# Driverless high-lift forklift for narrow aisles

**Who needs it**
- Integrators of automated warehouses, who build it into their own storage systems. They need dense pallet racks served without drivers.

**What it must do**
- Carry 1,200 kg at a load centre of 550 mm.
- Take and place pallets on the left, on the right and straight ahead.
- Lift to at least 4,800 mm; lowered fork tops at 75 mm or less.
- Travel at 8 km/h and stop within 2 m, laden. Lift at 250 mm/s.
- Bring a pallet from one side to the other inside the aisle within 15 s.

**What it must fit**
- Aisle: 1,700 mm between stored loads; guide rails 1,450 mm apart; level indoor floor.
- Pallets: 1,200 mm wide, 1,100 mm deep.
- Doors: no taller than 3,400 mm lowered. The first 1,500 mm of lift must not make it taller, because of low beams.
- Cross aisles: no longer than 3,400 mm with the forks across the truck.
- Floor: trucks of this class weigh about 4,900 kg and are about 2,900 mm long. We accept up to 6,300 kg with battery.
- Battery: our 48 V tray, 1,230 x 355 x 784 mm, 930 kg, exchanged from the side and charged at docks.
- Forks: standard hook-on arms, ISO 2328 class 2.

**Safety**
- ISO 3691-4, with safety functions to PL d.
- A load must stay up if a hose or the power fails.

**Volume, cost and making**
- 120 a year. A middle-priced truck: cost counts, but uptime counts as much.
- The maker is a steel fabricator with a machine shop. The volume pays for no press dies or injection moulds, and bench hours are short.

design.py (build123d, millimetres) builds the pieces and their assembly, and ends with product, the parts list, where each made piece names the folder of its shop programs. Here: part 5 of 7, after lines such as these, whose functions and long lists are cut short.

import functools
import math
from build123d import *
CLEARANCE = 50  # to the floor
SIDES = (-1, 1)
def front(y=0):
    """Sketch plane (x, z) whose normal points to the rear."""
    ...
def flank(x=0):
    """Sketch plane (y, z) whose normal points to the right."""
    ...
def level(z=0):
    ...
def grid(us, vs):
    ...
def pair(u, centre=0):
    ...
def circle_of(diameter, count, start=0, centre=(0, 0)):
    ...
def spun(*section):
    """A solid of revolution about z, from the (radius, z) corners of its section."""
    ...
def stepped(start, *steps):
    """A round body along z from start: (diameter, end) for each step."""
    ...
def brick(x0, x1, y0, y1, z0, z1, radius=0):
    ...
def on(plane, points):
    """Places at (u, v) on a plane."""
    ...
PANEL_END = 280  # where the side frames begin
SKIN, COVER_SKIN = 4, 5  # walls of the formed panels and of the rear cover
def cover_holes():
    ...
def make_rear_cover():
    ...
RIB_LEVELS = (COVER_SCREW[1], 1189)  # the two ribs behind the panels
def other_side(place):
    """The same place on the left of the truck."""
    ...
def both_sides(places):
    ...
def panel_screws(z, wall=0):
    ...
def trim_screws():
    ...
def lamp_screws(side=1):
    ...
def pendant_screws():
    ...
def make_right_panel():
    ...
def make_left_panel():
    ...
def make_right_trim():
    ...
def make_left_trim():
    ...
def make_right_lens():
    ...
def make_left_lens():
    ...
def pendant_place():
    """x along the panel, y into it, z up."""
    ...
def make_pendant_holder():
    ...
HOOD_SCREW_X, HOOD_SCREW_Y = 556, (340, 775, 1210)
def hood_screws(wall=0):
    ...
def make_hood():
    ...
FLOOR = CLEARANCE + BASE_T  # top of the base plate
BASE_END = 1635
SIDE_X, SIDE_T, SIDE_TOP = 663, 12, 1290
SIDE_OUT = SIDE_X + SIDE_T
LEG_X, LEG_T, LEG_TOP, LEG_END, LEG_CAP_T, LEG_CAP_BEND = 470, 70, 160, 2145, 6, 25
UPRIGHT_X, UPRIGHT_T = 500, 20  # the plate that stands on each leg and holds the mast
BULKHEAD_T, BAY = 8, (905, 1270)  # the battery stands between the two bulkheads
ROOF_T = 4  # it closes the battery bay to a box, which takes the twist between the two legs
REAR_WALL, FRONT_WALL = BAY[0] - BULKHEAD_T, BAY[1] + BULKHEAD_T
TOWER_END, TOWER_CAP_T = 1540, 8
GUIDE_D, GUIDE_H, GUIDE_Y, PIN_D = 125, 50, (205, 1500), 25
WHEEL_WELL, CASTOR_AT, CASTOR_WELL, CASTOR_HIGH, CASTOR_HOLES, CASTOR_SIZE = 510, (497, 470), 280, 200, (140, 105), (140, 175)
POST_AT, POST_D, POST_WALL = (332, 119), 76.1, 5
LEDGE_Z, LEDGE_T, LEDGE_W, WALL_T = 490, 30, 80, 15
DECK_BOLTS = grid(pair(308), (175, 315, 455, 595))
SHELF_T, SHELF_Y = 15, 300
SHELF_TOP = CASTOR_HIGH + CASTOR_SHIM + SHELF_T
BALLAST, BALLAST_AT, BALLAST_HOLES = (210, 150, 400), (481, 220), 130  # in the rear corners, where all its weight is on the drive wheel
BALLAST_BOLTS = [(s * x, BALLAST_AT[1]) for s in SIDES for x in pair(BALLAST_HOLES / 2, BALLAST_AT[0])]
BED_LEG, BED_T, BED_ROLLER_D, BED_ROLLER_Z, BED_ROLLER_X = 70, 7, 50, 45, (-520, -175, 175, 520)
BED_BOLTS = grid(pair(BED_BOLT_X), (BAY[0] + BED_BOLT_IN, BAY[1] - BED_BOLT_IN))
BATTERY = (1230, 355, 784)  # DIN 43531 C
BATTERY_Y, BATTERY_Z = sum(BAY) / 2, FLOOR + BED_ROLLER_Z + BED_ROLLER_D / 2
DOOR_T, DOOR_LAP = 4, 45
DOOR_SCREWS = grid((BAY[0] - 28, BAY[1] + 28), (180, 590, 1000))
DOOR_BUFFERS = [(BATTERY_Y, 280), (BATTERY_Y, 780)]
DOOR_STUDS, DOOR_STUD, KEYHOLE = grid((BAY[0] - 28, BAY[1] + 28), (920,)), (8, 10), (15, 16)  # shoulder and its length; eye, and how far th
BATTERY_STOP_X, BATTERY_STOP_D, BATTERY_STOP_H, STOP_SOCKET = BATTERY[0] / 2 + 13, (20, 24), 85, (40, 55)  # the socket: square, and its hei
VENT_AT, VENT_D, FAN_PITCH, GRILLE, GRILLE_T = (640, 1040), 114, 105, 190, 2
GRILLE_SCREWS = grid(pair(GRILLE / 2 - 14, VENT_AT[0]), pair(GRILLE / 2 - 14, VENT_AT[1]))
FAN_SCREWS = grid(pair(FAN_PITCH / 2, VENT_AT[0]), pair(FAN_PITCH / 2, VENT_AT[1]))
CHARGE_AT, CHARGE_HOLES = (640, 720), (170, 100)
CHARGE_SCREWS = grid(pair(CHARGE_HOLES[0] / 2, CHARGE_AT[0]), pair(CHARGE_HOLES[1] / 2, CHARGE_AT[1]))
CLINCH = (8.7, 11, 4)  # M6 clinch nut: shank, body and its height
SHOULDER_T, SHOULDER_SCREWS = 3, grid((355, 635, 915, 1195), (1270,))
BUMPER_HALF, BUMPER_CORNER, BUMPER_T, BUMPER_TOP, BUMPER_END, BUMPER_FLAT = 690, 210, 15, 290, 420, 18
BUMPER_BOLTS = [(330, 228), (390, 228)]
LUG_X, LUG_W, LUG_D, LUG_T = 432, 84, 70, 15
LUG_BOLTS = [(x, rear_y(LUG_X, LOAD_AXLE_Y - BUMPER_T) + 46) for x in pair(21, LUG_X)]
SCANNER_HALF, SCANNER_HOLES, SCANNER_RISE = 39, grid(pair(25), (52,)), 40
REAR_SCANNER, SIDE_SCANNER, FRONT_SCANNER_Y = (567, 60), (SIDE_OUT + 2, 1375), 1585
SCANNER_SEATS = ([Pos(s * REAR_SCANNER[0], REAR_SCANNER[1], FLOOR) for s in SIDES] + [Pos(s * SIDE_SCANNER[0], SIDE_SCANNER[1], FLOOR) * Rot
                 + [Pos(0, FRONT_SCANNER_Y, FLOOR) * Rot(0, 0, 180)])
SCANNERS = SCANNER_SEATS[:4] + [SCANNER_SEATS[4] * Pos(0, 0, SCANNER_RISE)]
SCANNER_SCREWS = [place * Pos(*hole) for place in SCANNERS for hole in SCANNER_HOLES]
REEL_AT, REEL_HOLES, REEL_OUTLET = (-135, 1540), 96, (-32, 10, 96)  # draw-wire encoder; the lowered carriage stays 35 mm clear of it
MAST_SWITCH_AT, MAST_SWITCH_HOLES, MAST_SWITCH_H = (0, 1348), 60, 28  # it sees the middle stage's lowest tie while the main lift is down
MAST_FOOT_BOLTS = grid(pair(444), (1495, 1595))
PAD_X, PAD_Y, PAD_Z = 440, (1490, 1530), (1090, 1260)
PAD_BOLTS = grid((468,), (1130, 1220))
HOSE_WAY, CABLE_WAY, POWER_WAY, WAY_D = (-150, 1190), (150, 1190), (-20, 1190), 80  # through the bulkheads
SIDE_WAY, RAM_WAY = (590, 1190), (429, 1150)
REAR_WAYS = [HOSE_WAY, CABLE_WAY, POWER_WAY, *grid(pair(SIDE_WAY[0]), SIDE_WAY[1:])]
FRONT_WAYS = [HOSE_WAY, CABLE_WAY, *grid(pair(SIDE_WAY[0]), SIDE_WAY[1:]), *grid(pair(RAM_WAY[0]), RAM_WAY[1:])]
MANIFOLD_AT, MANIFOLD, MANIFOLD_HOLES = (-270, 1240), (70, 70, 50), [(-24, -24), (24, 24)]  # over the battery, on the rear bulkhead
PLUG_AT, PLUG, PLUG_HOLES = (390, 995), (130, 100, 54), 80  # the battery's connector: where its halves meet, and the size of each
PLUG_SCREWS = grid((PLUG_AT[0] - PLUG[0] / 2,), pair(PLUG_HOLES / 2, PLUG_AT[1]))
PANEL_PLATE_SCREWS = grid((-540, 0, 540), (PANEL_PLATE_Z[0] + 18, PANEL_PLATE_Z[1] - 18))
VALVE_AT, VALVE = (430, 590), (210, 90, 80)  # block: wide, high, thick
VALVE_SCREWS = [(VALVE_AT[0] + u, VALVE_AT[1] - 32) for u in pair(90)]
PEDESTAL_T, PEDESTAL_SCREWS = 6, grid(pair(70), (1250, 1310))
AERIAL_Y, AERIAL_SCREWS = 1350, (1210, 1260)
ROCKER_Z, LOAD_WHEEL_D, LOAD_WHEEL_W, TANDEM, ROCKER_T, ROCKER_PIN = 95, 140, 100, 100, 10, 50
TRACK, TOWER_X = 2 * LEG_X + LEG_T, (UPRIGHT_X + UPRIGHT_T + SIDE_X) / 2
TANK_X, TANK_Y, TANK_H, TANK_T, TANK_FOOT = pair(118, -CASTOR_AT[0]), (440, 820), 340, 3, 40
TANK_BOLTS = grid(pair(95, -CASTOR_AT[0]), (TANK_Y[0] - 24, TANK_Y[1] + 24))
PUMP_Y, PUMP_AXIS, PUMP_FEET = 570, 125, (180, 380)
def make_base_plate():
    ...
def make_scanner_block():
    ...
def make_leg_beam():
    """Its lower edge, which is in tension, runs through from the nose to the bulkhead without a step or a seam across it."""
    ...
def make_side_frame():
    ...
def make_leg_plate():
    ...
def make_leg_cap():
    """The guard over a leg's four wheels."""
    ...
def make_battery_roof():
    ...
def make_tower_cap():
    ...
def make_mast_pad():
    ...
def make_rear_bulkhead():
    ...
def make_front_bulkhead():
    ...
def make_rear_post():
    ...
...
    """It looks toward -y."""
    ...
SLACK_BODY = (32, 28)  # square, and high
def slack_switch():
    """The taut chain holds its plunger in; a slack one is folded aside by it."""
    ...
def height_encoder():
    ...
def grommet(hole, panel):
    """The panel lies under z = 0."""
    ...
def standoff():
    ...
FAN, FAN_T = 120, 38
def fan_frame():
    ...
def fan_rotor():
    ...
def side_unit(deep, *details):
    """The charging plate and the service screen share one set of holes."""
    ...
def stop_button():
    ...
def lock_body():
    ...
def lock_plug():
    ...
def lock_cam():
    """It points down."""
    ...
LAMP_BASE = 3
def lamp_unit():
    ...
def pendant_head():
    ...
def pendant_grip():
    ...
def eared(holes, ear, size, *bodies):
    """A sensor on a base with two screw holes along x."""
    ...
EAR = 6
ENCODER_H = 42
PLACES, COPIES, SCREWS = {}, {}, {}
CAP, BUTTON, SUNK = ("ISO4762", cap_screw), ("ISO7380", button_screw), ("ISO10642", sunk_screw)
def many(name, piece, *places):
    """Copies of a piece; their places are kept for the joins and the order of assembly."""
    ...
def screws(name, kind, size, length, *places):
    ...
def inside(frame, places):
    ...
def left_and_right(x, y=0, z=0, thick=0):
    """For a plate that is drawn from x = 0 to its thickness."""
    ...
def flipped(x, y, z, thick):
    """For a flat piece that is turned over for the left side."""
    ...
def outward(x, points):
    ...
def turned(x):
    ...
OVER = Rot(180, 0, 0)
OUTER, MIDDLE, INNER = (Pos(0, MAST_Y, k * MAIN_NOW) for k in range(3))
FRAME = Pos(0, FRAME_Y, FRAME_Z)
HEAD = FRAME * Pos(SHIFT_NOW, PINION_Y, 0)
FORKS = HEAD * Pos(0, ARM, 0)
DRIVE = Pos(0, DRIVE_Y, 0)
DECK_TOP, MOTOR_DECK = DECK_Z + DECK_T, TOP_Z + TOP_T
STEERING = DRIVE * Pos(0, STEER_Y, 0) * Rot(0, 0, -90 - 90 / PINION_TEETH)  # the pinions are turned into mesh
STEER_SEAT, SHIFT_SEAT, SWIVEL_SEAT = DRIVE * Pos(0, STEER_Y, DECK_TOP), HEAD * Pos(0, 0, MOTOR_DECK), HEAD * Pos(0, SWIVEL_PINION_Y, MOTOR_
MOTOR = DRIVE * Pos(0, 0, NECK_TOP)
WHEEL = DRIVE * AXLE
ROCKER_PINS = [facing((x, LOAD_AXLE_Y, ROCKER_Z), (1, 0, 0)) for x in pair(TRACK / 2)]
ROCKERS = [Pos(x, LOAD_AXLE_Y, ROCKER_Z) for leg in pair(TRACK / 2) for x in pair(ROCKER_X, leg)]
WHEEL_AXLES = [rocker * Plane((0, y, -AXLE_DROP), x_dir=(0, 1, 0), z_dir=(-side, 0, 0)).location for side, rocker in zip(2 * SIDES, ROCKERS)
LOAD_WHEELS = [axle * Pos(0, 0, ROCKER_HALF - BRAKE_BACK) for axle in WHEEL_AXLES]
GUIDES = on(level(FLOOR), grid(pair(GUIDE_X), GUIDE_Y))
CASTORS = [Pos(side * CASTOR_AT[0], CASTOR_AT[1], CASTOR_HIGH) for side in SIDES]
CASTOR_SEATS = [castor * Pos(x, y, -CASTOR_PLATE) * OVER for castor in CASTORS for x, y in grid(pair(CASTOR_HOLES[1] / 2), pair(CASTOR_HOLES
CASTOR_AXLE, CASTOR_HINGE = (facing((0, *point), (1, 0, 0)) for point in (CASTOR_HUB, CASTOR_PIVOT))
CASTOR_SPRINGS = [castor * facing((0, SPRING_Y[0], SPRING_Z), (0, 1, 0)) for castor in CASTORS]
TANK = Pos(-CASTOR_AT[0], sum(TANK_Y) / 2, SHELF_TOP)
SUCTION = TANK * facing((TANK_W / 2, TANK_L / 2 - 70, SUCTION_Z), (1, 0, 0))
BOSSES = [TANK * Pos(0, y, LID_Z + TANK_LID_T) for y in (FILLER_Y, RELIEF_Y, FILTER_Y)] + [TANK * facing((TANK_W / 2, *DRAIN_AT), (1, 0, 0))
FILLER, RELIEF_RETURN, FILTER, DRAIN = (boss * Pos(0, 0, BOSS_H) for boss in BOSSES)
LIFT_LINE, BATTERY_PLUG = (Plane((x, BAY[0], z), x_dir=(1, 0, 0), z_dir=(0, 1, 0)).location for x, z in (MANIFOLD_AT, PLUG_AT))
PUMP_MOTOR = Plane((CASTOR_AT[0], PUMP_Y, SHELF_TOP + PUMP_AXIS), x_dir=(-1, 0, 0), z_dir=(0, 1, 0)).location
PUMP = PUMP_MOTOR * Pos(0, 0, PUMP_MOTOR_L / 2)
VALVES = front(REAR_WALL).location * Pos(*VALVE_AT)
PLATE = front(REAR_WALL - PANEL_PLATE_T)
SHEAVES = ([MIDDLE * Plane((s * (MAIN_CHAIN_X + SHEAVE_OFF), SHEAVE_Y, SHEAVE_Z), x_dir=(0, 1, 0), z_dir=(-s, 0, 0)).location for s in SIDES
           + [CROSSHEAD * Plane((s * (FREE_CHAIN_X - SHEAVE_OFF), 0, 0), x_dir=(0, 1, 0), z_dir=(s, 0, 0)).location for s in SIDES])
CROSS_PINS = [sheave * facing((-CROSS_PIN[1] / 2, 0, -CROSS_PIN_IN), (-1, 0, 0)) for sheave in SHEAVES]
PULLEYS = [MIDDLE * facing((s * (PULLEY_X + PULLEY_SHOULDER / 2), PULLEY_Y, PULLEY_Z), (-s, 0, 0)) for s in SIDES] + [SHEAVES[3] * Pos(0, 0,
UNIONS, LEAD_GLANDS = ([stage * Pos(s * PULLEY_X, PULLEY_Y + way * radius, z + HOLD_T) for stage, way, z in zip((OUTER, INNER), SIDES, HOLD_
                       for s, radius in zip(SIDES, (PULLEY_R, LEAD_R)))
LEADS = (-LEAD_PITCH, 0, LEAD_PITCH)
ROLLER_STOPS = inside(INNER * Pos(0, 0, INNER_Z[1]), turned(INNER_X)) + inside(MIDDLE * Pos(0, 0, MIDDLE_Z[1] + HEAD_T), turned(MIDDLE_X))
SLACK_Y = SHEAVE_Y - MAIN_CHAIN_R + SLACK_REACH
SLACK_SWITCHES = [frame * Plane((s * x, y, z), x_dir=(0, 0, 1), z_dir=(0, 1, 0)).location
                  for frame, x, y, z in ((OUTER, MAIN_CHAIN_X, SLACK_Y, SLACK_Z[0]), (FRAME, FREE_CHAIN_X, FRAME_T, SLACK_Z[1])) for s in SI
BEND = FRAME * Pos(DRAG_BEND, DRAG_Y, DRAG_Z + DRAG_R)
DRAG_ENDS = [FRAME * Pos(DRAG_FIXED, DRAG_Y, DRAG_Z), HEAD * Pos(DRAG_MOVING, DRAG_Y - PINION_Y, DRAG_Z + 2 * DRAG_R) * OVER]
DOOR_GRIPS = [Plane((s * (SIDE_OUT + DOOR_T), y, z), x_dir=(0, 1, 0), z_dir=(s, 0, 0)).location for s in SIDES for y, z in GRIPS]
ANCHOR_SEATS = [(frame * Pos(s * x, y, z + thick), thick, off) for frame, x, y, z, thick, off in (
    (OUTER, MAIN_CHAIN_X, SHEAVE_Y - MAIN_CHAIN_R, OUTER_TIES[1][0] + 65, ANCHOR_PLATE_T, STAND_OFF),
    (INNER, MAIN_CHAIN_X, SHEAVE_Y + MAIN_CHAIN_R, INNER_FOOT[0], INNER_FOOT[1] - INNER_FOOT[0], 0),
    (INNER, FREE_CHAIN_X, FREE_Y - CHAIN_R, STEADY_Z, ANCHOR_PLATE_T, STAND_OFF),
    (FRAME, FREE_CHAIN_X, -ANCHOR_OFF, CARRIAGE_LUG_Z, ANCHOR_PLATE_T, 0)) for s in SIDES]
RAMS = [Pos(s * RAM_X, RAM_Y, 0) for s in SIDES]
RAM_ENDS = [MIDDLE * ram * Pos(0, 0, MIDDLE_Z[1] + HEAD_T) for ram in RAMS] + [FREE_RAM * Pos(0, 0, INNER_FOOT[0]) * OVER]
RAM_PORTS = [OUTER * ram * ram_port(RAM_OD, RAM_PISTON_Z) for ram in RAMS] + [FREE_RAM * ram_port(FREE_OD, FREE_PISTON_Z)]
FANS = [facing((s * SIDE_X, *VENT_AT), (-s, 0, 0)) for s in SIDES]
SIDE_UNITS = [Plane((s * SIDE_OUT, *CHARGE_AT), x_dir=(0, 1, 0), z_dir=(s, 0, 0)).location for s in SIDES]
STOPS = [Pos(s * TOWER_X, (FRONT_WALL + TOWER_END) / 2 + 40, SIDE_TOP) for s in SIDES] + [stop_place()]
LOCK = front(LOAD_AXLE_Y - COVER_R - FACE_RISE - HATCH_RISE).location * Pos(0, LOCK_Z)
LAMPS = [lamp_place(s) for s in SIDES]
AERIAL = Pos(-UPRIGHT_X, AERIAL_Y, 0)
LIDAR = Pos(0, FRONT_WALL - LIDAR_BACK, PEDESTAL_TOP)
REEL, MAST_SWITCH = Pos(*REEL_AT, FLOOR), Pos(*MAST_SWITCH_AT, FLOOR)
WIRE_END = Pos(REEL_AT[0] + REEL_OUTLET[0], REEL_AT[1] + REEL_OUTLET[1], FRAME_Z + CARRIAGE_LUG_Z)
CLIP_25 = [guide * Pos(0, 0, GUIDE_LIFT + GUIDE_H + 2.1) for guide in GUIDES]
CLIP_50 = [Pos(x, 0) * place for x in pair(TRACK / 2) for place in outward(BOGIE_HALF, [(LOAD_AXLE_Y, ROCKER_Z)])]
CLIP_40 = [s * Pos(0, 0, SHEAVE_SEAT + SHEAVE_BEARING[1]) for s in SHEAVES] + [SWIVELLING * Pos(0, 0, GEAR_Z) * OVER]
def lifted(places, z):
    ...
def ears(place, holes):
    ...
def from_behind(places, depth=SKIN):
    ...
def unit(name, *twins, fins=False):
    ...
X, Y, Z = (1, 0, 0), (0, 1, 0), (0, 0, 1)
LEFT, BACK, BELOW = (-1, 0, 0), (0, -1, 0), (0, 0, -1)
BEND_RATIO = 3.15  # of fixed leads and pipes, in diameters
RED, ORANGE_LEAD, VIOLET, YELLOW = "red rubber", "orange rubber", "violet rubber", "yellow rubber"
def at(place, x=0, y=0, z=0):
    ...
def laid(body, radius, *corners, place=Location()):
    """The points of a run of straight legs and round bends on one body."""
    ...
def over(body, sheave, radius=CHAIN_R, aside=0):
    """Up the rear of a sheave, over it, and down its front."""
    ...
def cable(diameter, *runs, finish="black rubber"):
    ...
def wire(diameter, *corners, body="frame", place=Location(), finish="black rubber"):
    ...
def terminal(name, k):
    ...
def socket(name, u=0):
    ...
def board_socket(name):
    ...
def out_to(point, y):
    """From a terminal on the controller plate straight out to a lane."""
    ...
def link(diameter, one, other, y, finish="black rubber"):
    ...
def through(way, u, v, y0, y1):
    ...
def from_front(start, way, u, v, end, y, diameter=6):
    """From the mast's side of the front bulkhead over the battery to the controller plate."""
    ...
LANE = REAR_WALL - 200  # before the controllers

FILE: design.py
def signal_wiring():
    gap = FRONT_WALL + 9  # between the front bulkhead and the mast
    bus = [socket(name, -15) for name in ("Steering controller", "Traction controller", "Pump controller", "Radio", "Converter", "Computer", "Safety controller")]
    bus.append(board_socket("bus"))
    trunk = (4, 5)  # converter to computer to safety controller, with two 2.5 mm2 cores
    runs = [link(10 if k in trunk else 6, one, other, LANE + 80 - 10 * (k % 2), VIOLET) for k, (one, other) in enumerate(zip(bus, bus[1:]))]
    runs += [link(6, socket("Safety controller", 20), socket(name), LANE + 60) for name in ("Contactor", "Second contactor", "Charge contactor")]
    runs += [link(5, socket("Safety controller", -20), socket(f"{drive} controller", 25), LANE + 35, YELLOW) for drive in ("Traction", "Pump", "Steering")]
    runs += [link(5, board_socket("valve"), socket("Safety controller", 10), LANE + 45), link(6, socket("Converter", 15), board_socket("supply"), LANE + 60, RED)]
    safety = [socket("Safety controller", u) for u in range(-25, 26, 10)]
    for k, (s, hand, way) in enumerate(zip(SIDES, ("left", "right"), (HOSE_WAY, CABLE_WAY))):
        lamp, fan, stop = at(LAMPS[k], z=-26), at(FANS[k], 0, 0, FAN_T) + Vector(0, FAN / 2 - 2, 30), at(STOPS[k], z=-48)
        rise, side_way = s * (BALLAST_AT[0] + BALLAST[0] / 2 + 14), (s * SIDE_WAY[0], SIDE_WAY[1])
        runs.append(wire(6, *[at(SCANNERS[k], 0, y, z) for y, z in ((SCANNER_HALF, 30), (70, 30), (70, 130))], (rise, 140, 260), (rise, PANEL_END, 320),
                         (rise, PANEL_END, 1150), (rise, LANE, 1150), *out_to(safety[5 * k], LANE)[::-1]))
        runs.append(from_front([at(SCANNERS[2 + k], 0, y, 30) for y in (SCANNER_HALF, SIDE_SCANNER[0] - SIDE_WAY[0])], side_way, 0, -15, safety[5 * k], LANE + 10))
        runs.append(wire(5, lamp, at(LAMPS[k], z=-90), (s * 400, 200, 1170), (s * 400, LANE + 10, 1170), *out_to(board_socket(f"{hand} lamp"), LANE + 10)[::-1]))
        runs.append(wire(4, fan, fan - Vector(s * 60, 0, 0), *out_to(board_socket(f"{hand} fan"), LANE + 30)[::-1]))
        runs.append(from_front([stop], side_way, 0, 0, safety[1 + 3 * k], LANE + 20))
        slack, beside, behind = at(SLACK_SWITCHES[k], z=14) + Vector(s * SLACK_BODY[0] / 2, 0, 0), s * (MIDDLE_X - 15), MAST_Y + REAR - OUTER_DEPTH - 6
        runs.append(from_front([slack, (beside, slack.Y, slack.Z), (beside, behind, slack.Z - 60), (beside, behind, THIN_TIE[0] - 30), (beside, gap, THIN_TIE[0] - 70),
                                (beside, gap, 1260), (way[0] + 20 * s, gap, 1260)], way, 20 * s, 0, safety[1 + 3 * k], LANE - 20, 5))
    stop, valve, sensor = at(STOPS[2], z=-48), at(VALVES * valve_seats()[1], z=84), at(VALVES * sensor_port(), z=52)
    runs.append(wire(6, stop, at(STOPS[2], z=-140), *out_to(safety[2], LANE - 20)[::-1]))
    runs.append(wire(5, valve, (valve.X, LANE - 20, valve.Z), *out_to(socket("Safety controller"), LANE - 20)[::-1]))
    runs.append(wire(5, sensor, sensor - Vector(22, 0, 0), (sensor.X - 22, LANE - 40, sensor.Z + 40), *out_to(board_socket("pressure"), LANE - 40)[::-1]))
    runs.append(wire(6, (-SIDE_OUT, *CHARGE_AT), (-580, *CHARGE_AT), *out_to(socket("Computer", 15), CHARGE_AT[0])[::-1]))
    for start, u, end in ((at(SCANNERS[4], 0, SCANNER_HALF, 14), 24, safety[3]), (at(REEL, 20, -28, 14), -24, safety[2])):
        runs.append(from_front([start, (start.X, 1480, start.Z), (CABLE_WAY[0] + u, gap + 130, FLOOR + 14), (CABLE_WAY[0] + u, gap, FLOOR + 14)], CABLE_WAY, u, -12, end, LANE + 10))
    start = at(MAST_SWITCH, 0, -20, 14)
    runs.append(from_front([start, (start.X, gap, start.Z), (CABLE_WAY[0] - 30, gap, start.Z)], CABLE_WAY, -30, 0, safety[3], LANE, 5))
    lidar = at(LIDAR)
    runs.append(from_front([lidar, (0, lidar.Y, 1700), (27, lidar.Y, 1525), (27, gap + 4, 1525), (27, gap + 4, 1400), (CABLE_WAY[0] - 16, gap + 4, 1300)], CABLE_WAY,
                           -16, 18, socket("Computer", 25), LANE - 10))
    for x, v, end in ((-AERIAL_OUT, 20, socket("Radio", 15)), (25 - AERIAL_ARM, 10, board_socket("signal lamp"))):
        foot = at(AERIAL, x, 0, AERIAL_Z - 14)
        runs.append(from_front([foot, foot - Vector(0, 0, 30 + v), (-UPRIGHT_X - 40, gap + 4, foot.Z - 40 - v), (-UPRIGHT_X + 80, gap + 4, foot.Z - 80 - v),
                                (HOSE_WAY[0] - 20, gap + 4, 1300)], HOSE_WAY, -20, v, end, LANE - 30, 5))
    return runs


def brake_wiring():
    """On each leg a two-core lead runs from brake to brake, round under the nose, and along the leg to the safety controller."""
    runs, rim, side = [], BRAKE_D / 2, BRAKE_BACK - BRAKE_OUT / 2
    on_brake = lambda k, y, z: at(LOAD_WHEELS[k], z=side) + Vector(0, y, z)
    for k in range(len(ROCKERS)):
        runs.append(wire(4, *[on_brake(2 * k + w, 0, rim + up) for w, up in ((0, 0), (0, 16), (1, 16), (1, 0))], body=f"rocker {k + 1}", finish=YELLOW))
    for s, outer, inner in ((-1, 0, 1), (1, 3, 2)):
        one, other = ([on_brake(2 * k + 1, rim + ahead, 0) for ahead in (0, 18)] for k in (outer, inner))
        across, start, end = Vector(s * 20, 0, 0), on_brake(2 * outer, -rim, 0), socket("Safety controller", 15)
        runs.append(cable(4, laid(f"rocker {outer + 1}", 13, *one, one[1] - across), laid(f"rocker {inner + 1}", 13, other[1] + across, *other[::-1]), finish=YELLOW))
        runs.append(cable(6, laid(f"rocker {outer + 1}", 0, start, start - Vector(0, 30, 0)),
                          laid("frame", 19, (start.X, BASE_END, FLOOR + 10), (start.X, FRONT_WALL + 40, FLOOR + 10),
                               *through((s * SIDE_WAY[0], SIDE_WAY[1]), -20 * s, 0, FRONT_WALL + 40, LANE), *out_to(end, LANE)[::-1]), finish=YELLOW))
    return runs


def up_the_mast(way, aside, end):
    """Corners from over the battery through the front bulkhead, and up the outer stage to the hose bracket."""
    rise, x, z = FRONT_WALL + 10, way[0] + aside, way[1] - 20
    return [(x, rise, z), (end.X, rise, 1330), (end.X, rise, THIN_TIE[1] + 70), (end.X, end.Y, OUTER_TIES[1][0] - 100), end]


def oil_lines():
    """The suction line and the run over the pulley are hoses; the others are steel pipe 16 x 3: pressure, the two returns, and the lift line to the manifold and the rams."""
    lift, relief, spill, supply = [at(VALVES * port, z=44) for port in pipe_ports()]
    feed, free_way, *main_ways = [at(LIFT_LINE * port, z=44) for port in manifold_ports()]
    spigot, inlet, outlet = at(SUCTION, z=22), at(PUMP, 66, 0, 70), at(PUMP, -66, 0, 70)
    filter_top, dump, free, up = at(FILTER, z=170), at(RELIEF_RETURN, z=44), at(RAM_PORTS[2], z=30), Vector(0, 0, 55)
    (fixed, fixed_top), (moving, moving_top) = ([at(place, z=z) for z in pair(UNION_REACH)] for place in UNIONS)
    high, wall, beside = lift.Z + up.Z, SIDE_X - 20, TANK_X[1] + 50
    runs = [wire(SUCTION_HOSE_D, spigot, (-200, spigot.Y, spigot.Z), (200, inlet.Y, inlet.Z), inlet),
            wire(HOSE_D, outlet, (wall, outlet.Y, outlet.Z), (wall, supply.Y, supply.Z), supply),
            wire(HOSE_D, spill, (beside, spill.Y, spill.Z), (beside, filter_top.Y, spill.Z), (beside, filter_top.Y, filter_top.Z + up.Z), filter_top + up, filter_top),
            wire(HOSE_D, relief, relief + up, (relief.X, dump.Y, high), (dump.X, dump.Y, high), dump),
            wire(HOSE_D, lift, lift + up, (lift.X, LANE + 35, high), (lift.X, LANE + 35, feed.Z), (feed.X, LANE + 35, feed.Z), feed),
            wire(HOSE_D, free_way, free_way + Vector(0, 30, 0), (HOSE_WAY[0], BAY[1] - 90, HOSE_WAY[1] - 20), *up_the_mast(HOSE_WAY, 0, fixed)),
            cable(HOSE_D, [["frame", tuple(fixed_top), Z]], over("middle stage", PULLEYS[0] * Pos(0, 0, PULLEY_SHOULDER / 2), PULLEY_R), [["inner stage", tuple(moving_top), BELOW]]),
            wire(HOSE_D, moving, (moving.X, moving.Y, free.Z), (0, moving.Y, free.Z), free, body="inner stage")]
    for start, port in zip(main_ways, RAM_PORTS):
        end = at(port, z=22) + Vector(0, 0, 10)
        runs.append(wire(HOSE_D, start, (end.X, start.Y, start.Z), (end.X, BAY[1] - 70, RAM_WAY[1]), (end.X, end.Y, RAM_WAY[1]), end))
    return runs


CHEEK_CLEAR = 9  # past the trolley post the leads step in by this, off the cheek's edge
DRIVE_TOP, LEAD_COLOURS = MOTOR_DECK + DRIVE_SIZE[2], (RED, VIOLET, "black rubber")
DRIVE_STUDS = [[(u, y + v, DRIVE_TOP) for u, v in terminals(*DRIVE_SIZE[:2], 4)] for y in DRIVE_AT]  # motor, plus, minus, encoder


def drive_plug(k, x=0):
    return (x, DRIVE_AT[k] - 14, DRIVE_TOP)


def round_the_bend(aside=0):
    return [["drag chain", tuple(at(BEND, x, aside, z)), way] for x, z, way in ((0, -DRAG_R, LEFT), (-DRAG_R, 0, Z), (0, DRAG_R, X))]


def mast_cables():
    """Plus, control and minus: over the two pulleys to the box in the shift frame, and from there through the drag chain to the drives."""
    bend, loop, down, up, upper = BEND_RATIO * LEAD_D, INNER_FOOT[1] + 12, PULLEY_Y + LEAD_R, FREE_Y - CHAIN_R, DRAG_Z + 2 * DRAG_R
    starts, ends = (terminal("Branch fuses", 2), socket("Safety controller", 5), terminal("Pump controller", 1)), (DRIVE_STUDS[0][1], drive_plug(0), DRIVE_STUDS[0][2])
    runs = [cable(DRAG - 4, [["shift frame", tuple(at(DRAG_ENDS[0], 5)), LEFT]], round_the_bend(), [["head", tuple(at(DRAG_ENDS[1], 5)), X]], finish="black plastic")]
    for aside, start, end, colour in zip(LEADS, starts, ends, LEAD_COLOURS):
        x, y, beside = CABLE_X + aside, DRAG_Y + aside, ARM_HALF - 12 - aside
        runs.append(cable(LEAD_D, laid("frame", bend, *out_to(start, LANE + 40), (CABLE_WAY[0] + aside, LANE + 40, CABLE_WAY[1] - 20),
                                       *up_the_mast(CABLE_WAY, aside, at(LEAD_GLANDS[0], aside, 0, 40))),
                          over("middle stage", PULLEYS[1] * Pos(0, 0, PULLEY_SHOULDER / 2), LEAD_R, aside),
                          laid("inner stage", bend, (PULLEY_X + aside, down, HOLD_Z[1] + 60), (PULLEY_X + aside, down, loop), (x, up, loop), (x, up, STEADY_Z + 90), place=INNER),
                          over("crosshead", PULLEYS[2] * Pos(0, 0, PULLEY_SHOULDER / 2), CHAIN_R, aside),
                          laid("shift frame", bend, (x, -ANCHOR_OFF, FRAME_H), (x, -ANCHOR_OFF, FRAME_WAY[0]), (x, FRAME_T + 22, FRAME_WAY[0]),
                               (x, FRAME_T + 22, BOX_AT[1] + BOX[1] / 2), place=FRAME), finish=colour))
        runs.append(cable(LEAD_D, [["shift frame", tuple(at(FRAME, BOX_AT[0] - BOX[0] / 2, y, DRAG_Z)), LEFT]], round_the_bend(aside),
                          laid("head", bend, (DRAG_MOVING, y - PINION_Y, upper), (beside, y - PINION_Y, upper), (beside, CHEEK_Y[0] - 75, upper),
                               (beside - CHEEK_CLEAR, CHEEK_Y[0] - 25, upper), (beside - CHEEK_CLEAR, 90, upper), (aside, HEAD_WAY[0], upper),
                               (aside, HEAD_WAY[0], DRIVE_TOP + 70), (*end[:2], DRIVE_TOP + 70), end, place=HEAD), finish=colour))
    outlet = at(REEL, *REEL_OUTLET)
    return runs + [cable(1.2, [["frame", tuple(outlet), Z], ["shift frame", tuple(at(WIRE_END)), Z]], finish="steel")]


def frame_wiring():
    """Limit and slack-chain switches to the box."""
    runs, (low, high) = [], pair(BOX[1] / 2, BOX_AT[1])
    for s in SIDES:
        out, under, window = s * (FRAME_HALF + END_T + 7), BOX_AT[0] + 40 * s, s * (WINDOWS[0][1] - 8)
        x, y, z = CABLE_X - 3 * s, FRAME_T + 19, FRAME_WAY[0] + 10
        runs.append(wire(4, (out, LIMIT_AT[0] - 6, LIMIT_AT[1]), (out, DUCT_AT[0], LIMIT_AT[1]), (out, *DUCT_AT), (under, *DUCT_AT), (under, DUCT_AT[0], low),
                         body="shift frame", place=FRAME))
        runs.append(wire(4, (s * (FREE_CHAIN_X - SLACK_BODY[0] / 2), y, SLACK_Z[1]), (window, y, SLACK_Z[1]), (window, -10, SLACK_Z[1]), (window, -10, z), (x, -10, z),
                         (x, FRAME_T + 12, z), (x, FRAME_T + 12, high), body="shift frame", place=FRAME))
    return runs

def head_wiring():
    top = DRIVE_TOP
    head = lambda size, *corners, **more: wire(size, *corners, body="head", place=HEAD, **more)
    forks = lambda *corners: wire(4, *corners, body="forks", place=FORKS)
    feeds = [(studs[1], drive_plug(k, 22), studs[2]) for k, studs in enumerate(DRIVE_STUDS)]
    runs = [head(LEAD_D, one, (*one[:2], top + 40), (*other[:2], top + 40), other, finish=colour) for one, other, colour in zip(*feeds, LEAD_COLOURS)]
    for s, studs, motor, y in zip(SIDES, DRIVE_STUDS, (SHIFT_MOTOR, SWIVEL_MOTOR), (0, SWIVEL_PINION_Y)):
        plug = MOTOR_DECK + motor[5] + motor[7] + 16
        for size, side, start, colour in ((7, -1, studs[0], ORANGE_LEAD), (5, 1, studs[3], "green rubber")):
            end = y + side * 18
            runs.append(head(size, start, (*start[:2], top + 70), (side * 72, end - s * 45, top + 110), (side * 72, end, top + 170), (side * 72, end, plug - 8),
                             (side * 11, end, plug - 8), finish=colour))
    encoder, hub, under, before = MOTOR_DECK + ENCODER_H + 12, HUB_Z - 32, -HOOK_H - 17, PLATE_FACE + 15
    runs.append(head(5, (0, ARM, encoder), (0, ARM, encoder + 40), (84, ARM - 40, encoder + 40), (84, DRIVE_AT[1], top + 30), (*drive_plug(1)[:2], top + 30), drive_plug(1)))
    runs.append(cable(6, laid("head", 21, drive_plug(0, -20), (*drive_plug(0, -20)[:2], top + 25), (0, HEAD_WAY[0] - 12, top + 25), (0, HEAD_WAY[0] - 12, CAMERA_WAY),
                              (0, WEB_Y + 55, CAMERA_WAY), place=HEAD),
                      laid("forks", 21, (-60, -30, CAMERA_WAY), (0, -60, CAMERA_WAY), (62, 0, CAMERA_WAY), (PLATE_FACE + 22, 0, CAMERA_WAY), (PLATE_FACE + 22, 0, HUB_Z + 32),
                           place=FORKS)))
    tail, heel, (y, z) = at(TIP_SEAT, z=2 - TIP_THREAD), HEEL_OUTLET, SEATED_AT
    for s in SIDES:
        aside = Vector(0, s * FORK_Y, 0)
        runs.append(forks(tail + aside, heel + aside, (heel.X, aside.Y, under), (heel.X, 20 * s, under), (before, 20 * s, under), (before, 20 * s, hub)))
    runs.append(forks((heel.X + 5, 0, CAMERA_Z + 22), (heel.X + 5, 0, under), (before, 0, under), (before, 0, hub)))
    runs.append(forks((PLATE_BACK - 7, y + 6, z), (PLATE_BACK - 7, y + 28, z), (heel.X + 5, y + 28, z), (heel.X + 5, 40, under - 6), (before, 40, under - 6), (before, 40, hub)))
    return runs


# ---------------------------------------------------------------- short hand for joins, joints and the order of assembly
def every(*names):
    return [f"{name}-{k + 1}" for name in names for k in range(len(PLACES[name]))]


def some(name, *numbers):
    return [f"{name}-{k}" for k in numbers]


def index(copy):
    name, _, number = copy.rpartition("-")
    return name, int(number) - 1


def place_of(copy):
    return PLACES[index(copy)[0]][index(copy)[1]]


@functools.cache
def shape_of(copy):
    shape = COPIES[index(copy)[0]][index(copy)[1]]
    return shape, shape.bounding_box(optimal=False)


def touch(one, other, gap=0.6):
    (a, box_a), (b, box_b) = shape_of(one), shape_of(other)
    return all(p <= q + gap for p, q in zip((*box_a.min, *box_b.min), (*box_b.max, *box_a.max))) and a.distance_to(b) < gap


def joined(kind, ones, others):
    return [[one, other, kind] for one in ones for other in others if touch(one, other)]


def welded(parts):
    """A seam wherever two of these pieces meet."""
    return [seam for k, one in enumerate(parts) for seam in joined("weld", [one], parts[:k])]


def put(parts, way=Z, travel=100):
    return {"put": list(parts), "from": [round(v, 4) for v in way], "travel": travel}


def led(parts, *moves):
    return {"put": list(parts), "path": [list(move) for move in moves]}


def axially(parts, travel=60, way=Z):
    """Each copy along its own axis; those that come from one side go in together."""
    steps = {}
    for copy in parts:
        own = place_of(copy)
        steps.setdefault(tuple(round(v, 4) + 0 for v in at(own, *way) - at(own)), []).append(copy)
    return [put(together, direction, travel) for direction, together in steps.items()]


def from_sides(parts, travel=100, way=1):
    """The left copies from the left and the right ones from the right."""
    return [put([copy for copy in parts if shape_of(copy)[1].center().X * side > 0], (side * way, 0, 0), travel) for side in SIDES]


def through_hatch(parts, *moves):
    """After these moves, each copy leaves the battery bay by the nearer hatch."""
    sides = {side: [copy for copy in parts if place_of(copy).position.X * side > 0] for side in SIDES}
    return [led(near, *moves, (side * SIDE_OUT, 0, 0)) for side, near in sides.items() if near]


def group(name, *steps):
    return {"group": name, "steps": list(steps)}


def hinge(name, base, place, **more):
    return {"name": name, "type": "hinge", "on": base, "moves": name, "at": tuple(place.position), "axis": [round(v, 4) for v in place.z_axis.direction], **more}


def slide(name, base, moves, place, axis, low, high):
    return {"name": name, "type": "slide", "on": base, "moves": moves, "at": tuple(place.position), "axis": axis, "range": [low, high]}


def couple(follows, drive, ratio, between=None, **more):
    return {"follows": follows, "drive": drive, "ratio": ratio, **({"between": between} if between else {}), **more}


if __name__ == "__main__":
    assembly = Compound(children=[
        # chassis
        *many("Base plate", make_base_plate(), Pos(0, 0, CLEARANCE)),  # Base plate
        *many("Side frame", make_side_frame(), left_and_right(SIDE_X, thick=SIDE_T)),  # Side frame
        *many("Leg beam", make_leg_beam(), left_and_right(LEG_X, thick=LEG_T)),  # Leg beam
        *many("Leg plate", make_leg_plate(), left_and_right(UPRIGHT_X, thick=UPRIGHT_T)),  # Leg plate
        *many("Leg cap", make_leg_cap(), left_and_right(TRACK / 2)),  # Leg cap
        *many("Battery roof", make_battery_roof(), Pos(0, 0, SIDE_TOP - ROOF_T)),  # Battery roof
        *many("Tower cap", make_tower_cap(), left_and_right(TOWER_X, (FRONT_WALL + TOWER_END) / 2, SIDE_TOP - TOWER_CAP_T)),  # Tower cap
        *many("Mast pad", make_mast_pad(), flipped(PAD_X, PAD_Y[0], sum(PAD_Z) / 2, 0)),  # Mast pad
        *many("Rear bulkhead", make_rear_bulkhead(), Pos(0, REAR_WALL, 0)),  # Rear bulkhead
        *many("Front bulkhead", make_front_bulkhead(), Pos(0, BAY[1], 0)),  # Front bulkhead
        *many("Rear post", make_rear_post(), left_and_right(*POST_AT, FLOOR)),  # Rear post
        *many("Bay wall", make_bay_wall(), left_and_right(POST_AT[0])),  # Bay wall
        *many("Ledge", make_ledge(), flipped(POST_AT[0], 0, LEDGE_Z, LEDGE_T)),  # Ledge
        *many("Shelf", make_shelf(), flipped(CASTOR_AT[0], 0, SHELF_TOP - SHELF_T, SHELF_T)),  # Shelf
        *many("Lower rib", make_lower_rib(), Pos(0, 0, RIB_LEVELS[0])),  # Lower rib
        *many("Upper rib", make_upper_rib(), Pos(0, 0, RIB_LEVELS[1])),  # Upper rib
        *many("Grommet", grommet(WAY_D, BULKHEAD_T), on(front(REAR_WALL), REAR_WAYS), on(front(BAY[1]), FRONT_WAYS)),  # Grommet
        *many("Bumper", make_bumper()),  # Bumper
        *many("Bumper cap", make_bumper_cap(), Pos(0, 0, BUMPER_TOP)),  # Bumper cap
        *many("Bumper lip", make_bumper_lip(), Pos(0, 0, CLEARANCE)),  # Bumper lip
        *many("Bumper lug", make_bumper_lug(), flipped(0, 0, FLOOR, LUG_T)),  # Bumper lug
        *screws("Lug bolt", CAP, 12, 30, both_sides(on(level(FLOOR + LUG_T), LUG_BOLTS))),  # Lug bolt
        *screws("Bumper bolt", CAP, 12, 30, outward(BUMPER_HALF, BUMPER_BOLTS)),  # Bumper bolt
        # ballast and battery
        *many("Ballast", make_ballast(), left_and_right(*BALLAST_AT, FLOOR)),  # Ballast
        *screws("Ballast bolt", SUNK, 12, 40, from_behind(on(level(CLEARANCE), BALLAST_BOLTS), 0)),  # Ballast bolt
        *many("Bed rail", make_bed_rail(), Pos(0, BAY[0] + BED_IN, FLOOR), Pos(0, BAY[1] - BED_IN, FLOOR) * Rot(0, 0, 180)),  # Bed rail
        *many("Bed roller", bed_roller(), on(front(BATTERY_Y), grid(BED_ROLLER_X, (FLOOR + BED_ROLLER_Z,)))),  # Bed roller
        *many("Bed washer", solid(ring(17, 30, 0, 3)), on(level(FLOOR + BED_T), BED_BOLTS)),  # Bed washer
        *screws("Bed bolt", CAP, 16, 30, on(level(FLOOR + BED_T + 3), BED_BOLTS)),  # Bed bolt
        *many("Battery", battery(), Pos(0, BATTERY_Y, BATTERY_Z)),  # Battery
        *many("Battery socket", battery_socket(), BATTERY_PLUG),  # Battery socket
        *many("Battery plug", battery_plug(), BATTERY_PLUG),  # Battery plug
        *screws("Socket screw", CAP, 6, 60, from_behind(on(front(BAY[0] + PLUG[2]), PLUG_SCREWS), 0)),  # Socket screw
        *many("Battery door", make_battery_door(), left_and_right(SIDE_OUT, thick=DOOR_T)),  # Battery door
        *many("Battery buffer", buffer(70, SIDE_OUT - BATTERY[0] / 2), from_behind(outward(SIDE_OUT, DOOR_BUFFERS), 0)),  # Battery buffer
        *screws("Battery buffer screw", BUTTON, 10, 16, outward(SIDE_OUT + DOOR_T, DOOR_BUFFERS)),  # Battery buffer screw
        *screws("Door screw", BUTTON, 8, 16, outward(SIDE_OUT + DOOR_T, DOOR_SCREWS)),  # Door screw
        *many("Door stud", shoulder_screw(*DOOR_STUD), outward(SIDE_OUT, DOOR_STUDS)),  # Door stud
        *many("Door grip", door_grip(), DOOR_GRIPS),  # Door grip
        *screws("Grip screw", BUTTON, 4, 8, outward(SIDE_OUT + DOOR_T + GRIP_FLANGE, grip_screws())),  # Grip screw
        *many("Stop socket", make_stop_socket(), left_and_right(BATTERY_STOP_X, BATTERY_Y, FLOOR)),  # Stop socket
        *many("Battery stop", make_battery_stop(), left_and_right(BATTERY_STOP_X, BATTERY_Y, FLOOR + STOP_SOCKET[1])),  # Battery stop
        # running gear
        *many("Rocker plate", make_rocker_plate(), [rocker * place for rocker in ROCKERS for place in left_and_right(ROCKER_HALF, thick=ROCKER_T)]),  # Rocker plate
        *many("Wheel axle", make_wheel_axle(), WHEEL_AXLES),  # Wheel axle
        *many("Load wheel core", load_wheel_core(), LOAD_WHEELS),  # Load wheel core
        *many("Load wheel", load_wheel(), LOAD_WHEELS),  # Load wheel
        *many("Wheel brake", wheel_brake(), LOAD_WHEELS),  # Wheel brake
        *many("Rocker pin", make_rocker_pin(), ROCKER_PINS),  # Rocker pin
        *many("Circlip 50", circlip(ROCKER_PIN), CLIP_50),  # Circlip 50
        *many("Guide pin", make_guide_pin(), GUIDES),  # Guide pin
        *many("Guide roller core", wheel_core(GUIDE_H + 2), lifted(GUIDES, GUIDE_LIFT + GUIDE_H / 2 + 1)),  # Guide roller core
        *many("Guide roller", wheel_body(GUIDE_D, GUIDE_H, GUIDE_H + 2), lifted(GUIDES, GUIDE_LIFT + GUIDE_H / 2 + 1)),  # Guide roller
        *many("Circlip 25", circlip(25), CLIP_25),  # Circlip 25
        *many("Castor shim", make_castor_shim(), CASTORS),  # Castor shim
        *many("Castor plate", castor_plate(), CASTORS),  # Castor plate
        *many("Castor fork", castor_fork(), CASTORS),  # Castor fork
        *many("Castor arm", castor_arm(), CASTORS),  # Castor arm
        *many("Castor spring", castor_spring(), CASTOR_SPRINGS),  # Castor spring
        *many("Castor wheel", castor_wheel(), [castor * CASTOR_AXLE for castor in CASTORS]),  # Castor wheel
        *many("Castor washer", solid(ring(10.5, 20, 0, 2)), CASTOR_SEATS),  # Castor washer
        *screws("Castor bolt", CAP, 10, 25, lifted(CASTOR_SEATS, 2)),  # Castor bolt
        # drive and steering
        *many("Drive deck", make_drive_deck(), DRIVE * Pos(0, 0, DECK_Z)),  # Drive deck
        *screws("Deck bolt", CAP, 16, 50, on(level(DECK_TOP), DECK_BOLTS)),  # Deck bolt
        *many("Slewing outer ring", slewing_ring(True), DRIVE * Pos(0, 0, SLEW_Z)),  # Slewing outer ring
        *many("Slewing inner ring", slewing_ring(False), DRIVE * Pos(0, 0, SLEW_Z)),  # Slewing inner ring
        *screws("Outer ring bolt", CAP, 12, 45, inside(DRIVE, on(level(DECK_TOP), circle_of(SLEW_OUT, SLEW_BOLTS, 15)))),  # Outer ring bolt
        *screws("Inner ring bolt", CAP, 12, 80, inside(DRIVE, on(level(SLEW_Z + SLEW_H - 13), circle_of(SLEW_IN, SLEW_BOLTS)))),  # Inner ring bolt
        *many("Ring gear", make_ring_gear(), DRIVE * Pos(0, 0, RING_Z)),  # Ring gear
        *many("Ring shim", make_ring_shim(), DRIVE * Pos(0, 0, RING_Z + RING_T)),  # Ring shim
        *many("Gearbox case", gearbox_case(), DRIVE),  # Gearbox case
        *many("Gearbox pinion", gearbox_pinion(), DRIVE),  # Gearbox pinion
        *many("Gearbox layshaft", solid(layshaft()), DRIVE),  # Gearbox layshaft
        *many("Gearbox hub", gearbox_hub(), WHEEL),  # Gearbox hub
        *many("Wheel centre", wheel_centre(), WHEEL),  # Wheel centre
        *many("Drive tyre", drive_tyre(), WHEEL),  # Drive tyre
        *screws("Wheel bolt", CAP, 16, 45, from_behind(inside(WHEEL, on(level(), circle_of(WHEEL_CIRCLE, 6))), 0)),  # Wheel bolt
        *many("Traction motor", traction_motor(), MOTOR),  # Traction motor
        *many("Traction rotor", solid(motor_rotor()), MOTOR),  # Traction rotor
        *many("Traction brake", traction_brake(), MOTOR),  # Traction brake
        *screws("Motor bolt", CAP, 10, 40, inside(MOTOR, on(level(MOTOR_FLANGE), circle_of(MOTOR_CIRCLE, 4, 45)))),  # Motor bolt
        *many("Steering motor", gearmotor_case(STEER_MOTOR, STEER_SHAFT + 15), STEER_SEAT),  # Steering motor
        *many("Steering rotor", solid(servo_rotor(STEER_MOTOR)), STEER_SEAT),  # Steering rotor
        *many("Steering output", gearmotor_output(STEER_MOTOR, STEER_SHAFT, DECK_TOP - STEER_PINION_Z - STEER_PINION_L, STEER_PINION_L), STEERING * Pos(0, 0, DECK_TOP)),  # Steering output
        *many("Steering pinion", make_steering_pinion(), STEERING * Pos(0, 0, STEER_PINION_Z)),  # Steering pinion
        *many("Steering key", key(STEER_SHAFT, KEY_L), STEERING * Pos(0, 0, STEER_PINION_Z + STEER_PINION_L / 2)),  # Steering key
        *many("Circlip 32", circlip(32), STEERING * Pos(0, 0, STEER_PINION_Z) * OVER),  # Circlip 32
        *screws("Steering bolt", CAP, 8, 35, inside(STEER_SEAT, on(level(FLANGE_T), motor_bolts(STEER_MOTOR)))),  # Steering bolt
        # hydraulic pack
        *many("Tank shell", make_tank_shell(), TANK),  # Tank shell
        *many("Tank side", make_tank_side(), TANK),  # Tank side
        *many("Tank end", make_tank_end(), [TANK * Rot(0, 0, turn) * Pos(0, TANK_L / 2 - TANK_T, 0) for turn in (0, 180)]),  # Tank end
        *many("Tank rim", make_tank_rim(), TANK * Pos(0, 0, TANK_H)),  # Tank rim
        *many("Tank gasket", make_tank_gasket(), TANK * Pos(0, 0, TANK_H + RIM_T)),  # Tank gasket
        *many("Tank lid", make_tank_lid(), TANK * Pos(0, 0, LID_Z)),  # Tank lid
        *screws("Lid screw", CAP, 6, 16, inside(TANK, on(level(LID_Z + TANK_LID_T), LID_SCREWS))),  # Lid screw
        *many("Drop pipe", make_drop_pipe(), [TANK * Pos(0, y, DROP_Z) for y in (RELIEF_Y, FILTER_Y)]),  # Drop pipe
        *many("Suction spigot", make_suction_spigot(), SUCTION),  # Suction spigot
        *many("Suction strainer", screw_in(STRAINER, 11, 32, (30, 14), (64, 90)), from_behind([SUCTION], TANK_T)),  # Suction strainer
        *many("Tank boss", make_tank_boss(), BOSSES),  # Tank boss
        *many("Drain seal", solid(ring(PORT + 0.2, 24, 0, 1.5)), DRAIN),  # Drain seal
        *many("Drain plug", solid([stepped(-14, (PORT, 0), (25, 2), (18, 15)), hexagon(22, 1, 8)]), DRAIN * Pos(0, 0, 1.5)),  # Drain plug
        *many("Filler breather", screw_in(PORT, 14, 30, (26, 26), (64, 62), nose=[stepped(-220, (5, 0))]), FILLER),  # Filler breather
        *many("Return filter", screw_in(PORT, 14, 36, (30, 20), (96, 150), (26, 170)), FILTER),  # Return filter
        *screws("Tank bolt", CAP, 10, 16, on(level(SHELF_TOP + TANK_T), TANK_BOLTS)),  # Tank bolt
        *many("Pump motor", pump_motor(), PUMP_MOTOR),  # Pump motor
        *many("Gear pump", gear_pump(), PUMP),  # Gear pump
        *screws("Pump bolt", CAP, 10, 35, inside(PUMP, on(level(14), PUMP_BOLTS))),  # Pump bolt
        *screws("Pump foot bolt", CAP, 10, 25, on(level(SHELF_TOP + 14), grid(pair(PUMP_FEET[0] / 2, CASTOR_AT[0]), pair(PUMP_FEET[1] / 2, PUMP_Y)))),  # Pump foot bolt
        *many("Valve block", make_valve_block(), VALVES),  # Valve block
        *many("Hand valve", cartridge((14, 30), (36, 50)), VALVES * valve_seats()[0]),  # Hand valve
        *many("Lowering valve", cartridge((18, 16), (40, 70), (16, 84)), VALVES * valve_seats()[1]),  # Lowering valve
        *many("Check valve", cartridge((20, 24)), VALVES * valve_seats()[2]),  # Check valve
        *many("Relief valve", cartridge((22, 48), (10, 62)), VALVES * valve_seats()[3]),  # Relief valve
        *many("Hose fitting", screw_in(PORT, 13, 27, (22, 44), bore=10), inside(VALVES, pipe_ports()), inside(LIFT_LINE, manifold_ports()), RELIEF_RETURN),  # Hose fitting
        *many("Manifold", make_manifold(), LIFT_LINE),  # Manifold
        *screws("Manifold screw", CAP, 8, 60, inside(LIFT_LINE, on(level(MANIFOLD[2]), MANIFOLD_HOLES))),  # Manifold screw
        *many("Pressure sensor", screw_in(SENSOR_PORT, 10, 22, (22, 40), (12, 52)), VALVES * sensor_port()),  # Pressure sensor
        *screws("Valve screw", CAP, 8, 90, on(front(REAR_WALL - VALVE[2]), VALVE_SCREWS)),  # Valve screw
        # electrics in the body
        *many("Controller plate", make_controller_plate(), Pos(0, REAR_WALL, 0)),  # Controller plate
        *screws("Plate screw", CAP, 8, 16, on(PLATE, PANEL_PLATE_SCREWS)),  # Plate screw
        *unit("Steering controller"),  # Steering controller
        *unit("Traction controller"),  # Traction controller
        *unit("Pump controller"),  # Pump controller
        *unit("Contactor", "Second contactor"),  # Contactor
        *unit("Main fuse"),  # Main fuse
        *unit("Charge fuse"),  # Charge fuse
        *unit("Branch fuses"),  # Branch fuses
        *unit("Charge contactor"),  # Charge contactor
        *unit("Computer", fins=True),  # Computer
        *unit("Safety controller"),  # Safety controller
        *unit("Converter", fins=True),  # Converter
        *unit("Radio"),  # Radio
        *screws("Module screw", CAP, 5, 12, on(PLATE.offset(MODULE_FOOT), module_screws())),  # Module screw
        *many("Standoff", standoff(), on(PLATE, board_holes(BOARD_AT))),  # Standoff
        *many("Interface board", make_interface_board(), on(PLATE.offset(STANDOFF), [BOARD_AT])),  # Interface board
        *screws("Board screw", CAP, 3, 6, on(PLATE.offset(STANDOFF + BOARD_T), board_holes(BOARD_AT))),  # Board screw
        *many("Fan frame", fan_frame(), FANS),  # Fan frame
        *many("Fan rotor", fan_rotor(), FANS),  # Fan rotor
        *screws("Fan screw", CAP, 4, 45, from_behind(outward(SIDE_X - FAN_T, FAN_SCREWS), 0)),  # Fan screw
        *many("Grille", make_grille(), left_and_right(SIDE_OUT, *VENT_AT, GRILLE_T)),  # Grille
        *screws("Grille screw", BUTTON, 6, 12, outward(SIDE_OUT + GRILLE_T, GRILLE_SCREWS)),  # Grille screw
        *many("Service screen", side_unit(16, brick(-62, 62, -40, 40, 0, 18, 3)), SIDE_UNITS[0]),  # Service screen
        *many("Charging plate", side_unit(14, *[brick(-66, 66, *pair(18, v), 0, 20, 4) for v in pair(30)]), SIDE_UNITS[1]),  # Charging plate
        *screws("Side unit screw", BUTTON, 6, 20, outward(SIDE_OUT + 8, CHARGE_SCREWS)),  # Side unit screw
        *many("Safety scanner", scanner(), SCANNERS),  # Safety scanner
        *many("Scanner block", make_scanner_block(), SCANNER_SEATS[4]),  # Scanner block
        *screws("Block screw", CAP, 6, 60, lifted(SCANNER_SCREWS[8:], EAR)),  # Block screw
        *many("Height encoder", height_encoder(), REEL),  # Height encoder
        *many("Mast switch", eared(MAST_SWITCH_HOLES, EAR, 6, brick(*pair(20), *pair(20), 0, MAST_SWITCH_H, 4)), MAST_SWITCH),  # Mast switch
        *screws("Sensor screw", CAP, 6, 20, lifted(SCANNER_SCREWS[:8], EAR), ears(REEL, REEL_HOLES), ears(MAST_SWITCH, MAST_SWITCH_HOLES)),  # Sensor screw
        *many("Lidar pedestal", make_lidar_pedestal(), Pos(0, FRONT_WALL, 0)),  # Lidar pedestal
        *screws("Pedestal screw", CAP, 8, 16, from_behind(on(front(FRONT_WALL + PEDESTAL_T), PEDESTAL_SCREWS), 0)),  # Pedestal screw
        *many("Navigation lidar", eared(LIDAR_HOLES, EAR, 6, spun((0, 0), (52, 0), (52, 18), (49, 20), (49, 56), (52, 58), (52, 72, 5), (0, 72))), LIDAR),  # Navigation lidar
        *screws("Lidar screw", CAP, 6, 12, ears(LIDAR, LIDAR_HOLES)),  # Lidar screw
        *many("Aerial bracket", make_aerial_bracket(), AERIAL),  # Aerial bracket
        *screws("Aerial screw", CAP, 8, 25, inside(AERIAL, on(flank(AERIAL_T), grid((0,), AERIAL_SCREWS)))),  # Aerial screw
        *many("Aerial", screw_in(12, 14, 19, (16, 40), (12, AERIAL_L)), AERIAL * Pos(-AERIAL_OUT, 0, AERIAL_Z)),  # Aerial
        *many("Signal lamp", screw_in(12, 14, 19, (22, 20)), AERIAL * Pos(25 - AERIAL_ARM, 0, AERIAL_Z)),  # Signal lamp
        *many("Aerial locknut", nut(12, 18, 6), [AERIAL * Pos(x, 0, AERIAL_Z - AERIAL_T) * OVER for x in (-AERIAL_OUT, 25 - AERIAL_ARM)]),  # Aerial locknut
        *many("Stop button", stop_button(), STOPS),  # Stop button
        *many("Stop button nut", nut(22, 27, 6), from_behind(STOPS[:2], TOWER_CAP_T), from_behind(STOPS[2:], SKIN + 0.03)),  # Stop button nut
        # covers
        *many("Lower panel", make_lower_panel()),  # Lower panel
        *many("Left panel", make_left_panel()),  # Left panel
        *many("Right panel", make_right_panel()),  # Right panel
        *screws("Panel screw", BUTTON, 6, 16, lower_screws(), both_sides([p for z in RIB_LEVELS for p in panel_screws(z)])),  # Panel screw
        *many("Left trim", make_left_trim()),  # Left trim
        *many("Right trim", make_right_trim()),  # Right trim
        *many("Left lens", make_left_lens()),  # Left lens

        *many("Right lens", make_right_lens()),  # Right lens
        *many("Lamp", lamp_unit(), LAMPS),  # Lamp
        *many("Lamp screw", tapping_screw(16), from_behind(lamp_screws(-1) + lamp_screws(), SKIN + 0.3 + LAMP_BASE)),  # Lamp screw
        *many("Trim screw", tapping_screw(13), from_behind([*map(other_side, trim_screws()), *trim_screws(), *pendant_screws()], SKIN + 0.05)),  # Trim screw
        *many("Pendant holder", make_pendant_holder(), pendant_place()),  # Pendant holder
        *many("Pendant", pendant_head(), pendant_place()),  # Pendant
        *many("Pendant grip", pendant_grip(), pendant_place()),  # Pendant grip
        *many("Shoulder", make_shoulder(), Pos(0, 2 * HOOD_SCREW_Y[1], 0) * Rot(0, 0, 180), Location()),  # Shoulder
        *screws("Shoulder screw", BUTTON, 6, 12, outward(SIDE_OUT + SHOULDER_T, SHOULDER_SCREWS)),  # Shoulder screw
        *many("Clinch nut", solid(stepped(-0.9, (CLINCH[0], 0), CLINCH[1:]), [stepped(-0.9, (6, CLINCH[2]))]), from_behind(both_sides(hood_screws()), SKIN + SHOULDER_T)),  # Clinch nut
        *many("Hood", make_hood()),  # Hood
        *screws("Hood screw", BUTTON, 6, 12, both_sides(hood_screws())),  # Hood screw
        *many("Rear cover", make_rear_cover()),  # Rear cover
        *screws("Cover screw", BUTTON, 6, 16, cover_holes()[0]),  # Cover screw
        *many("Lock", lock_body(), LOCK),  # Lock
        *many("Lock plug", lock_plug(), LOCK),  # Lock plug
        *many("Lock cam", lock_cam(), LOCK),  # Lock cam
        *screws("Cam screw", BUTTON, 6, 8, from_behind([LOCK], CAM_Y + CAM_T + 0.1)),  # Cam screw
        *many("Lock nut", nut(22, 27, 6), from_behind([LOCK], COVER_SKIN + 0.07)),  # Lock nut
        # outer stage
        *many("Outer channel", make_outer_channel(), inside(OUTER, turned(OUTER_X))),  # Outer channel
        *many("Wear strip", make_wear_strip(), inside(OUTER, turned(OUTER_X)), inside(INNER, turned(INNER_X))),  # Wear strip
        *many("Mast stiffener", make_mast_stiffener(), inside(Pos(0, PAD_Y[1] + STIFFENER[1] / 2), turned(0))),  # Mast stiffener
        *many("Outer spine", make_outer_spine(), inside(OUTER, left_and_right(OUTER_X - BEAM_W, REAR, thick=OUTER_SPINE_T))),  # Outer spine
        *many("Outer gusset", make_outer_gusset(), inside(OUTER, left_and_right(OUTER_X - BEAM_W, REAR, thick=THIN_GUSSET[0]))),  # Outer gusset
        *many("Outer top tie", make_outer_top_tie(), OUTER * Pos(0, REAR, OUTER_TIES[0][0])),  # Outer top tie
        *many("Outer tie", make_outer_tie(), OUTER * Pos(0, REAR, OUTER_TIES[1][0])),  # Outer tie
        *many("Outer thin tie", make_outer_thin_tie(), OUTER * Pos(0, REAR, THIN_TIE[0])),  # Outer thin tie
        *many("Mast foot", make_mast_foot(), inside(OUTER, flipped(0, 0, FLOOR, FOOT_T))),  # Mast foot
        *screws("Mast foot bolt", CAP, 20, 40, on(level(FLOOR + FOOT_T), MAST_FOOT_BOLTS)),  # Mast foot bolt
        *screws("Mast bolt", CAP, 20, 75, both_sides(from_behind(on(front(PAD_Y[1] + STIFFENER[1]), PAD_BOLTS), 0))),  # Mast bolt
        *many("Anchor lug", make_anchor_lug(), [place * Pos(0, ANCHOR_OFF, -thick) for place, thick, _ in ANCHOR_SEATS[:2] + ANCHOR_SEATS[6:]]),  # Anchor lug
        *many("Main ram barrel", barrel(OUTER_Z[0], FOOT_T - 1, RAM_OD, RAM_BORE, RAM_ROD, RAM_PISTON_Z, MAIN_STROKE, RAM_TOP, [ring(RAM_OD - 2, RAM_OD + 5, OUTER_Z[1] - 15, OUTER_Z[1])]), inside(OUTER, RAMS)),  # Main ram barrel
        *many("Main ram rod", piston_rod(RAM_BORE, RAM_ROD, RAM_PISTON_Z, MIDDLE_Z[1]), inside(MIDDLE, RAMS)),  # Main ram rod
        *many("Ram cap", make_ram_cap(), inside(OUTER, flipped(OUTER_X, 0, OUTER_Z[1], RAM_CAP_T))),  # Ram cap
        *screws("Ram cap screw", CAP, 8, 30, [OUTER * side * place for side in turned(OUTER_X) for place in on(level(OUTER_Z[1] + RAM_CAP_T), CAP_SCREWS)]),  # Ram cap screw
        *many("Burst valve", screw_in(16, 13, 24, (20, 30)), RAM_PORTS),  # Burst valve
        *many("Hose bracket", make_hose_bracket(), OUTER * Pos(0, REAR - OUTER_DEPTH, HOLD_Z[0])),  # Hose bracket
        *many("Hose union", union(), UNIONS),  # Hose union
        *many("Union nut", nut(UNION, 27, 6), from_behind(UNIONS, HOLD_T)),  # Union nut
        *many("Slack switch", slack_switch(), SLACK_SWITCHES),  # Slack switch
        *screws("Switch screw", CAP, 5, 16, *[ears(switch, SLACK_HOLES) for switch in SLACK_SWITCHES]),  # Switch screw
        *many("Switch lug", make_switch_lug(), inside(OUTER, left_and_right(MAIN_CHAIN_X, SLACK_Y, OUTER_TIES[0][0]))),  # Switch lug
        # middle stage
        *many("Middle channel", make_middle_channel(), inside(MIDDLE, turned(MIDDLE_X))),  # Middle channel
        *many("Middle spine", make_middle_spine(), inside(MIDDLE, left_and_right(MIDDLE_X - BEAM_W, REAR, thick=BEAM_W))),  # Middle spine
        *many("Middle top tie", make_middle_top_tie(), MIDDLE * Pos(0, REAR, MIDDLE_TOP_TIE[0])),  # Middle top tie
        *many("Middle heavy tie", make_middle_heavy_tie(), MIDDLE * Pos(0, REAR, MIDDLE_HEAVY_TIE[0])),  # Middle heavy tie
        *many("Middle tie", make_middle_tie(), [MIDDLE * Pos(0, REAR, low) for low, *_ in MIDDLE_TIES]),  # Middle tie
        *many("Middle thin tie", make_middle_thin_tie(), MIDDLE * Pos(0, REAR, MIDDLE_THIN_TIE[0])),  # Middle thin tie
        *many("Middle strip", make_middle_strip(), inside(MIDDLE, turned(MIDDLE_X))),  # Middle strip
        *many("Head plate", make_head_plate(), MIDDLE * Pos(0, 0, MIDDLE_Z[1])),  # Head plate
        *many("Sheave block", make_sheave_block(), inside(MIDDLE * Pos(0, SHEAVE_Y, SHEAVE_Z), turned(MAIN_CHAIN_X + SHEAVE_OFF))),  # Sheave block
        *many("Pulley lug", make_pulley_lug(), inside(MIDDLE, left_and_right(PULLEY_X + PULLEY_SHOULDER / 2, PULLEY_Y, PULLEY_Z, PULLEY_LUG_T))),  # Pulley lug
        *many("Mast roller", mast_roller(), inside(MIDDLE, outward(MIDDLE_X, grid((0,), ROLLER_Z))), inside(INNER, outward(INNER_X, grid((0,), INNER_ROLLER_Z))), inside(FRAME, outward(CARRIAGE_X, grid((MAST_Y - FRAME_Y,), CARRIAGE_ROLLERS)))),  # Mast roller
        *many("Roller stop", make_roller_stop(), ROLLER_STOPS),  # Roller stop
        *screws("Roller stop screw", CAP, 10, 40, [stop * place for stop in ROLLER_STOPS for place in on(level(STOP_T), CAP_SCREWS)]),  # Roller stop screw
        *many("Ram washer", solid(ring(13, 30, 0, 6)), RAM_ENDS),  # Ram washer
        *screws("Ram screw", CAP, 12, 35, lifted(RAM_ENDS, 6)),  # Ram screw
        *many("Sheave pin", make_sheave_pin(), SHEAVES),  # Sheave pin
        *many("Cross pin", spring_pin(*CROSS_PIN), CROSS_PINS),  # Cross pin
        *many("Main sheave", make_main_sheave(), lifted(SHEAVES[:2], SHEAVE_OFF)),  # Main sheave
        *many("Sheave", make_sheave(), lifted(SHEAVES[2:], SHEAVE_OFF)),  # Sheave
        *many("Sheave inner ring", inner_ring(SHEAVE_PIN, *SHEAVE_BEARING), lifted(SHEAVES, SHEAVE_OFF)),  # Sheave inner ring
        *many("Sheave outer ring", outer_ring(SHEAVE_PIN, *SHEAVE_BEARING), lifted(SHEAVES, SHEAVE_OFF)),  # Sheave outer ring
        *many("Bore circlip", bore_clip(), lifted(SHEAVES, SHEAVE_OFF + SHEAVE_BEARING[1] / 2)),  # Bore circlip
        *many("Circlip 40", circlip(40), CLIP_40),  # Circlip 40
        *many("Hose pulley", make_hose_pulley(), lifted(PULLEYS[:2], PULLEY_SHOULDER / 2)),  # Hose pulley
        *many("Cable pulley", make_cable_pulley(), lifted(PULLEYS[2:], PULLEY_SHOULDER / 2)),  # Cable pulley
        *many("Pulley screw", shoulder_screw(PULLEY_BORE, PULLEY_SHOULDER), PULLEYS),  # Pulley screw
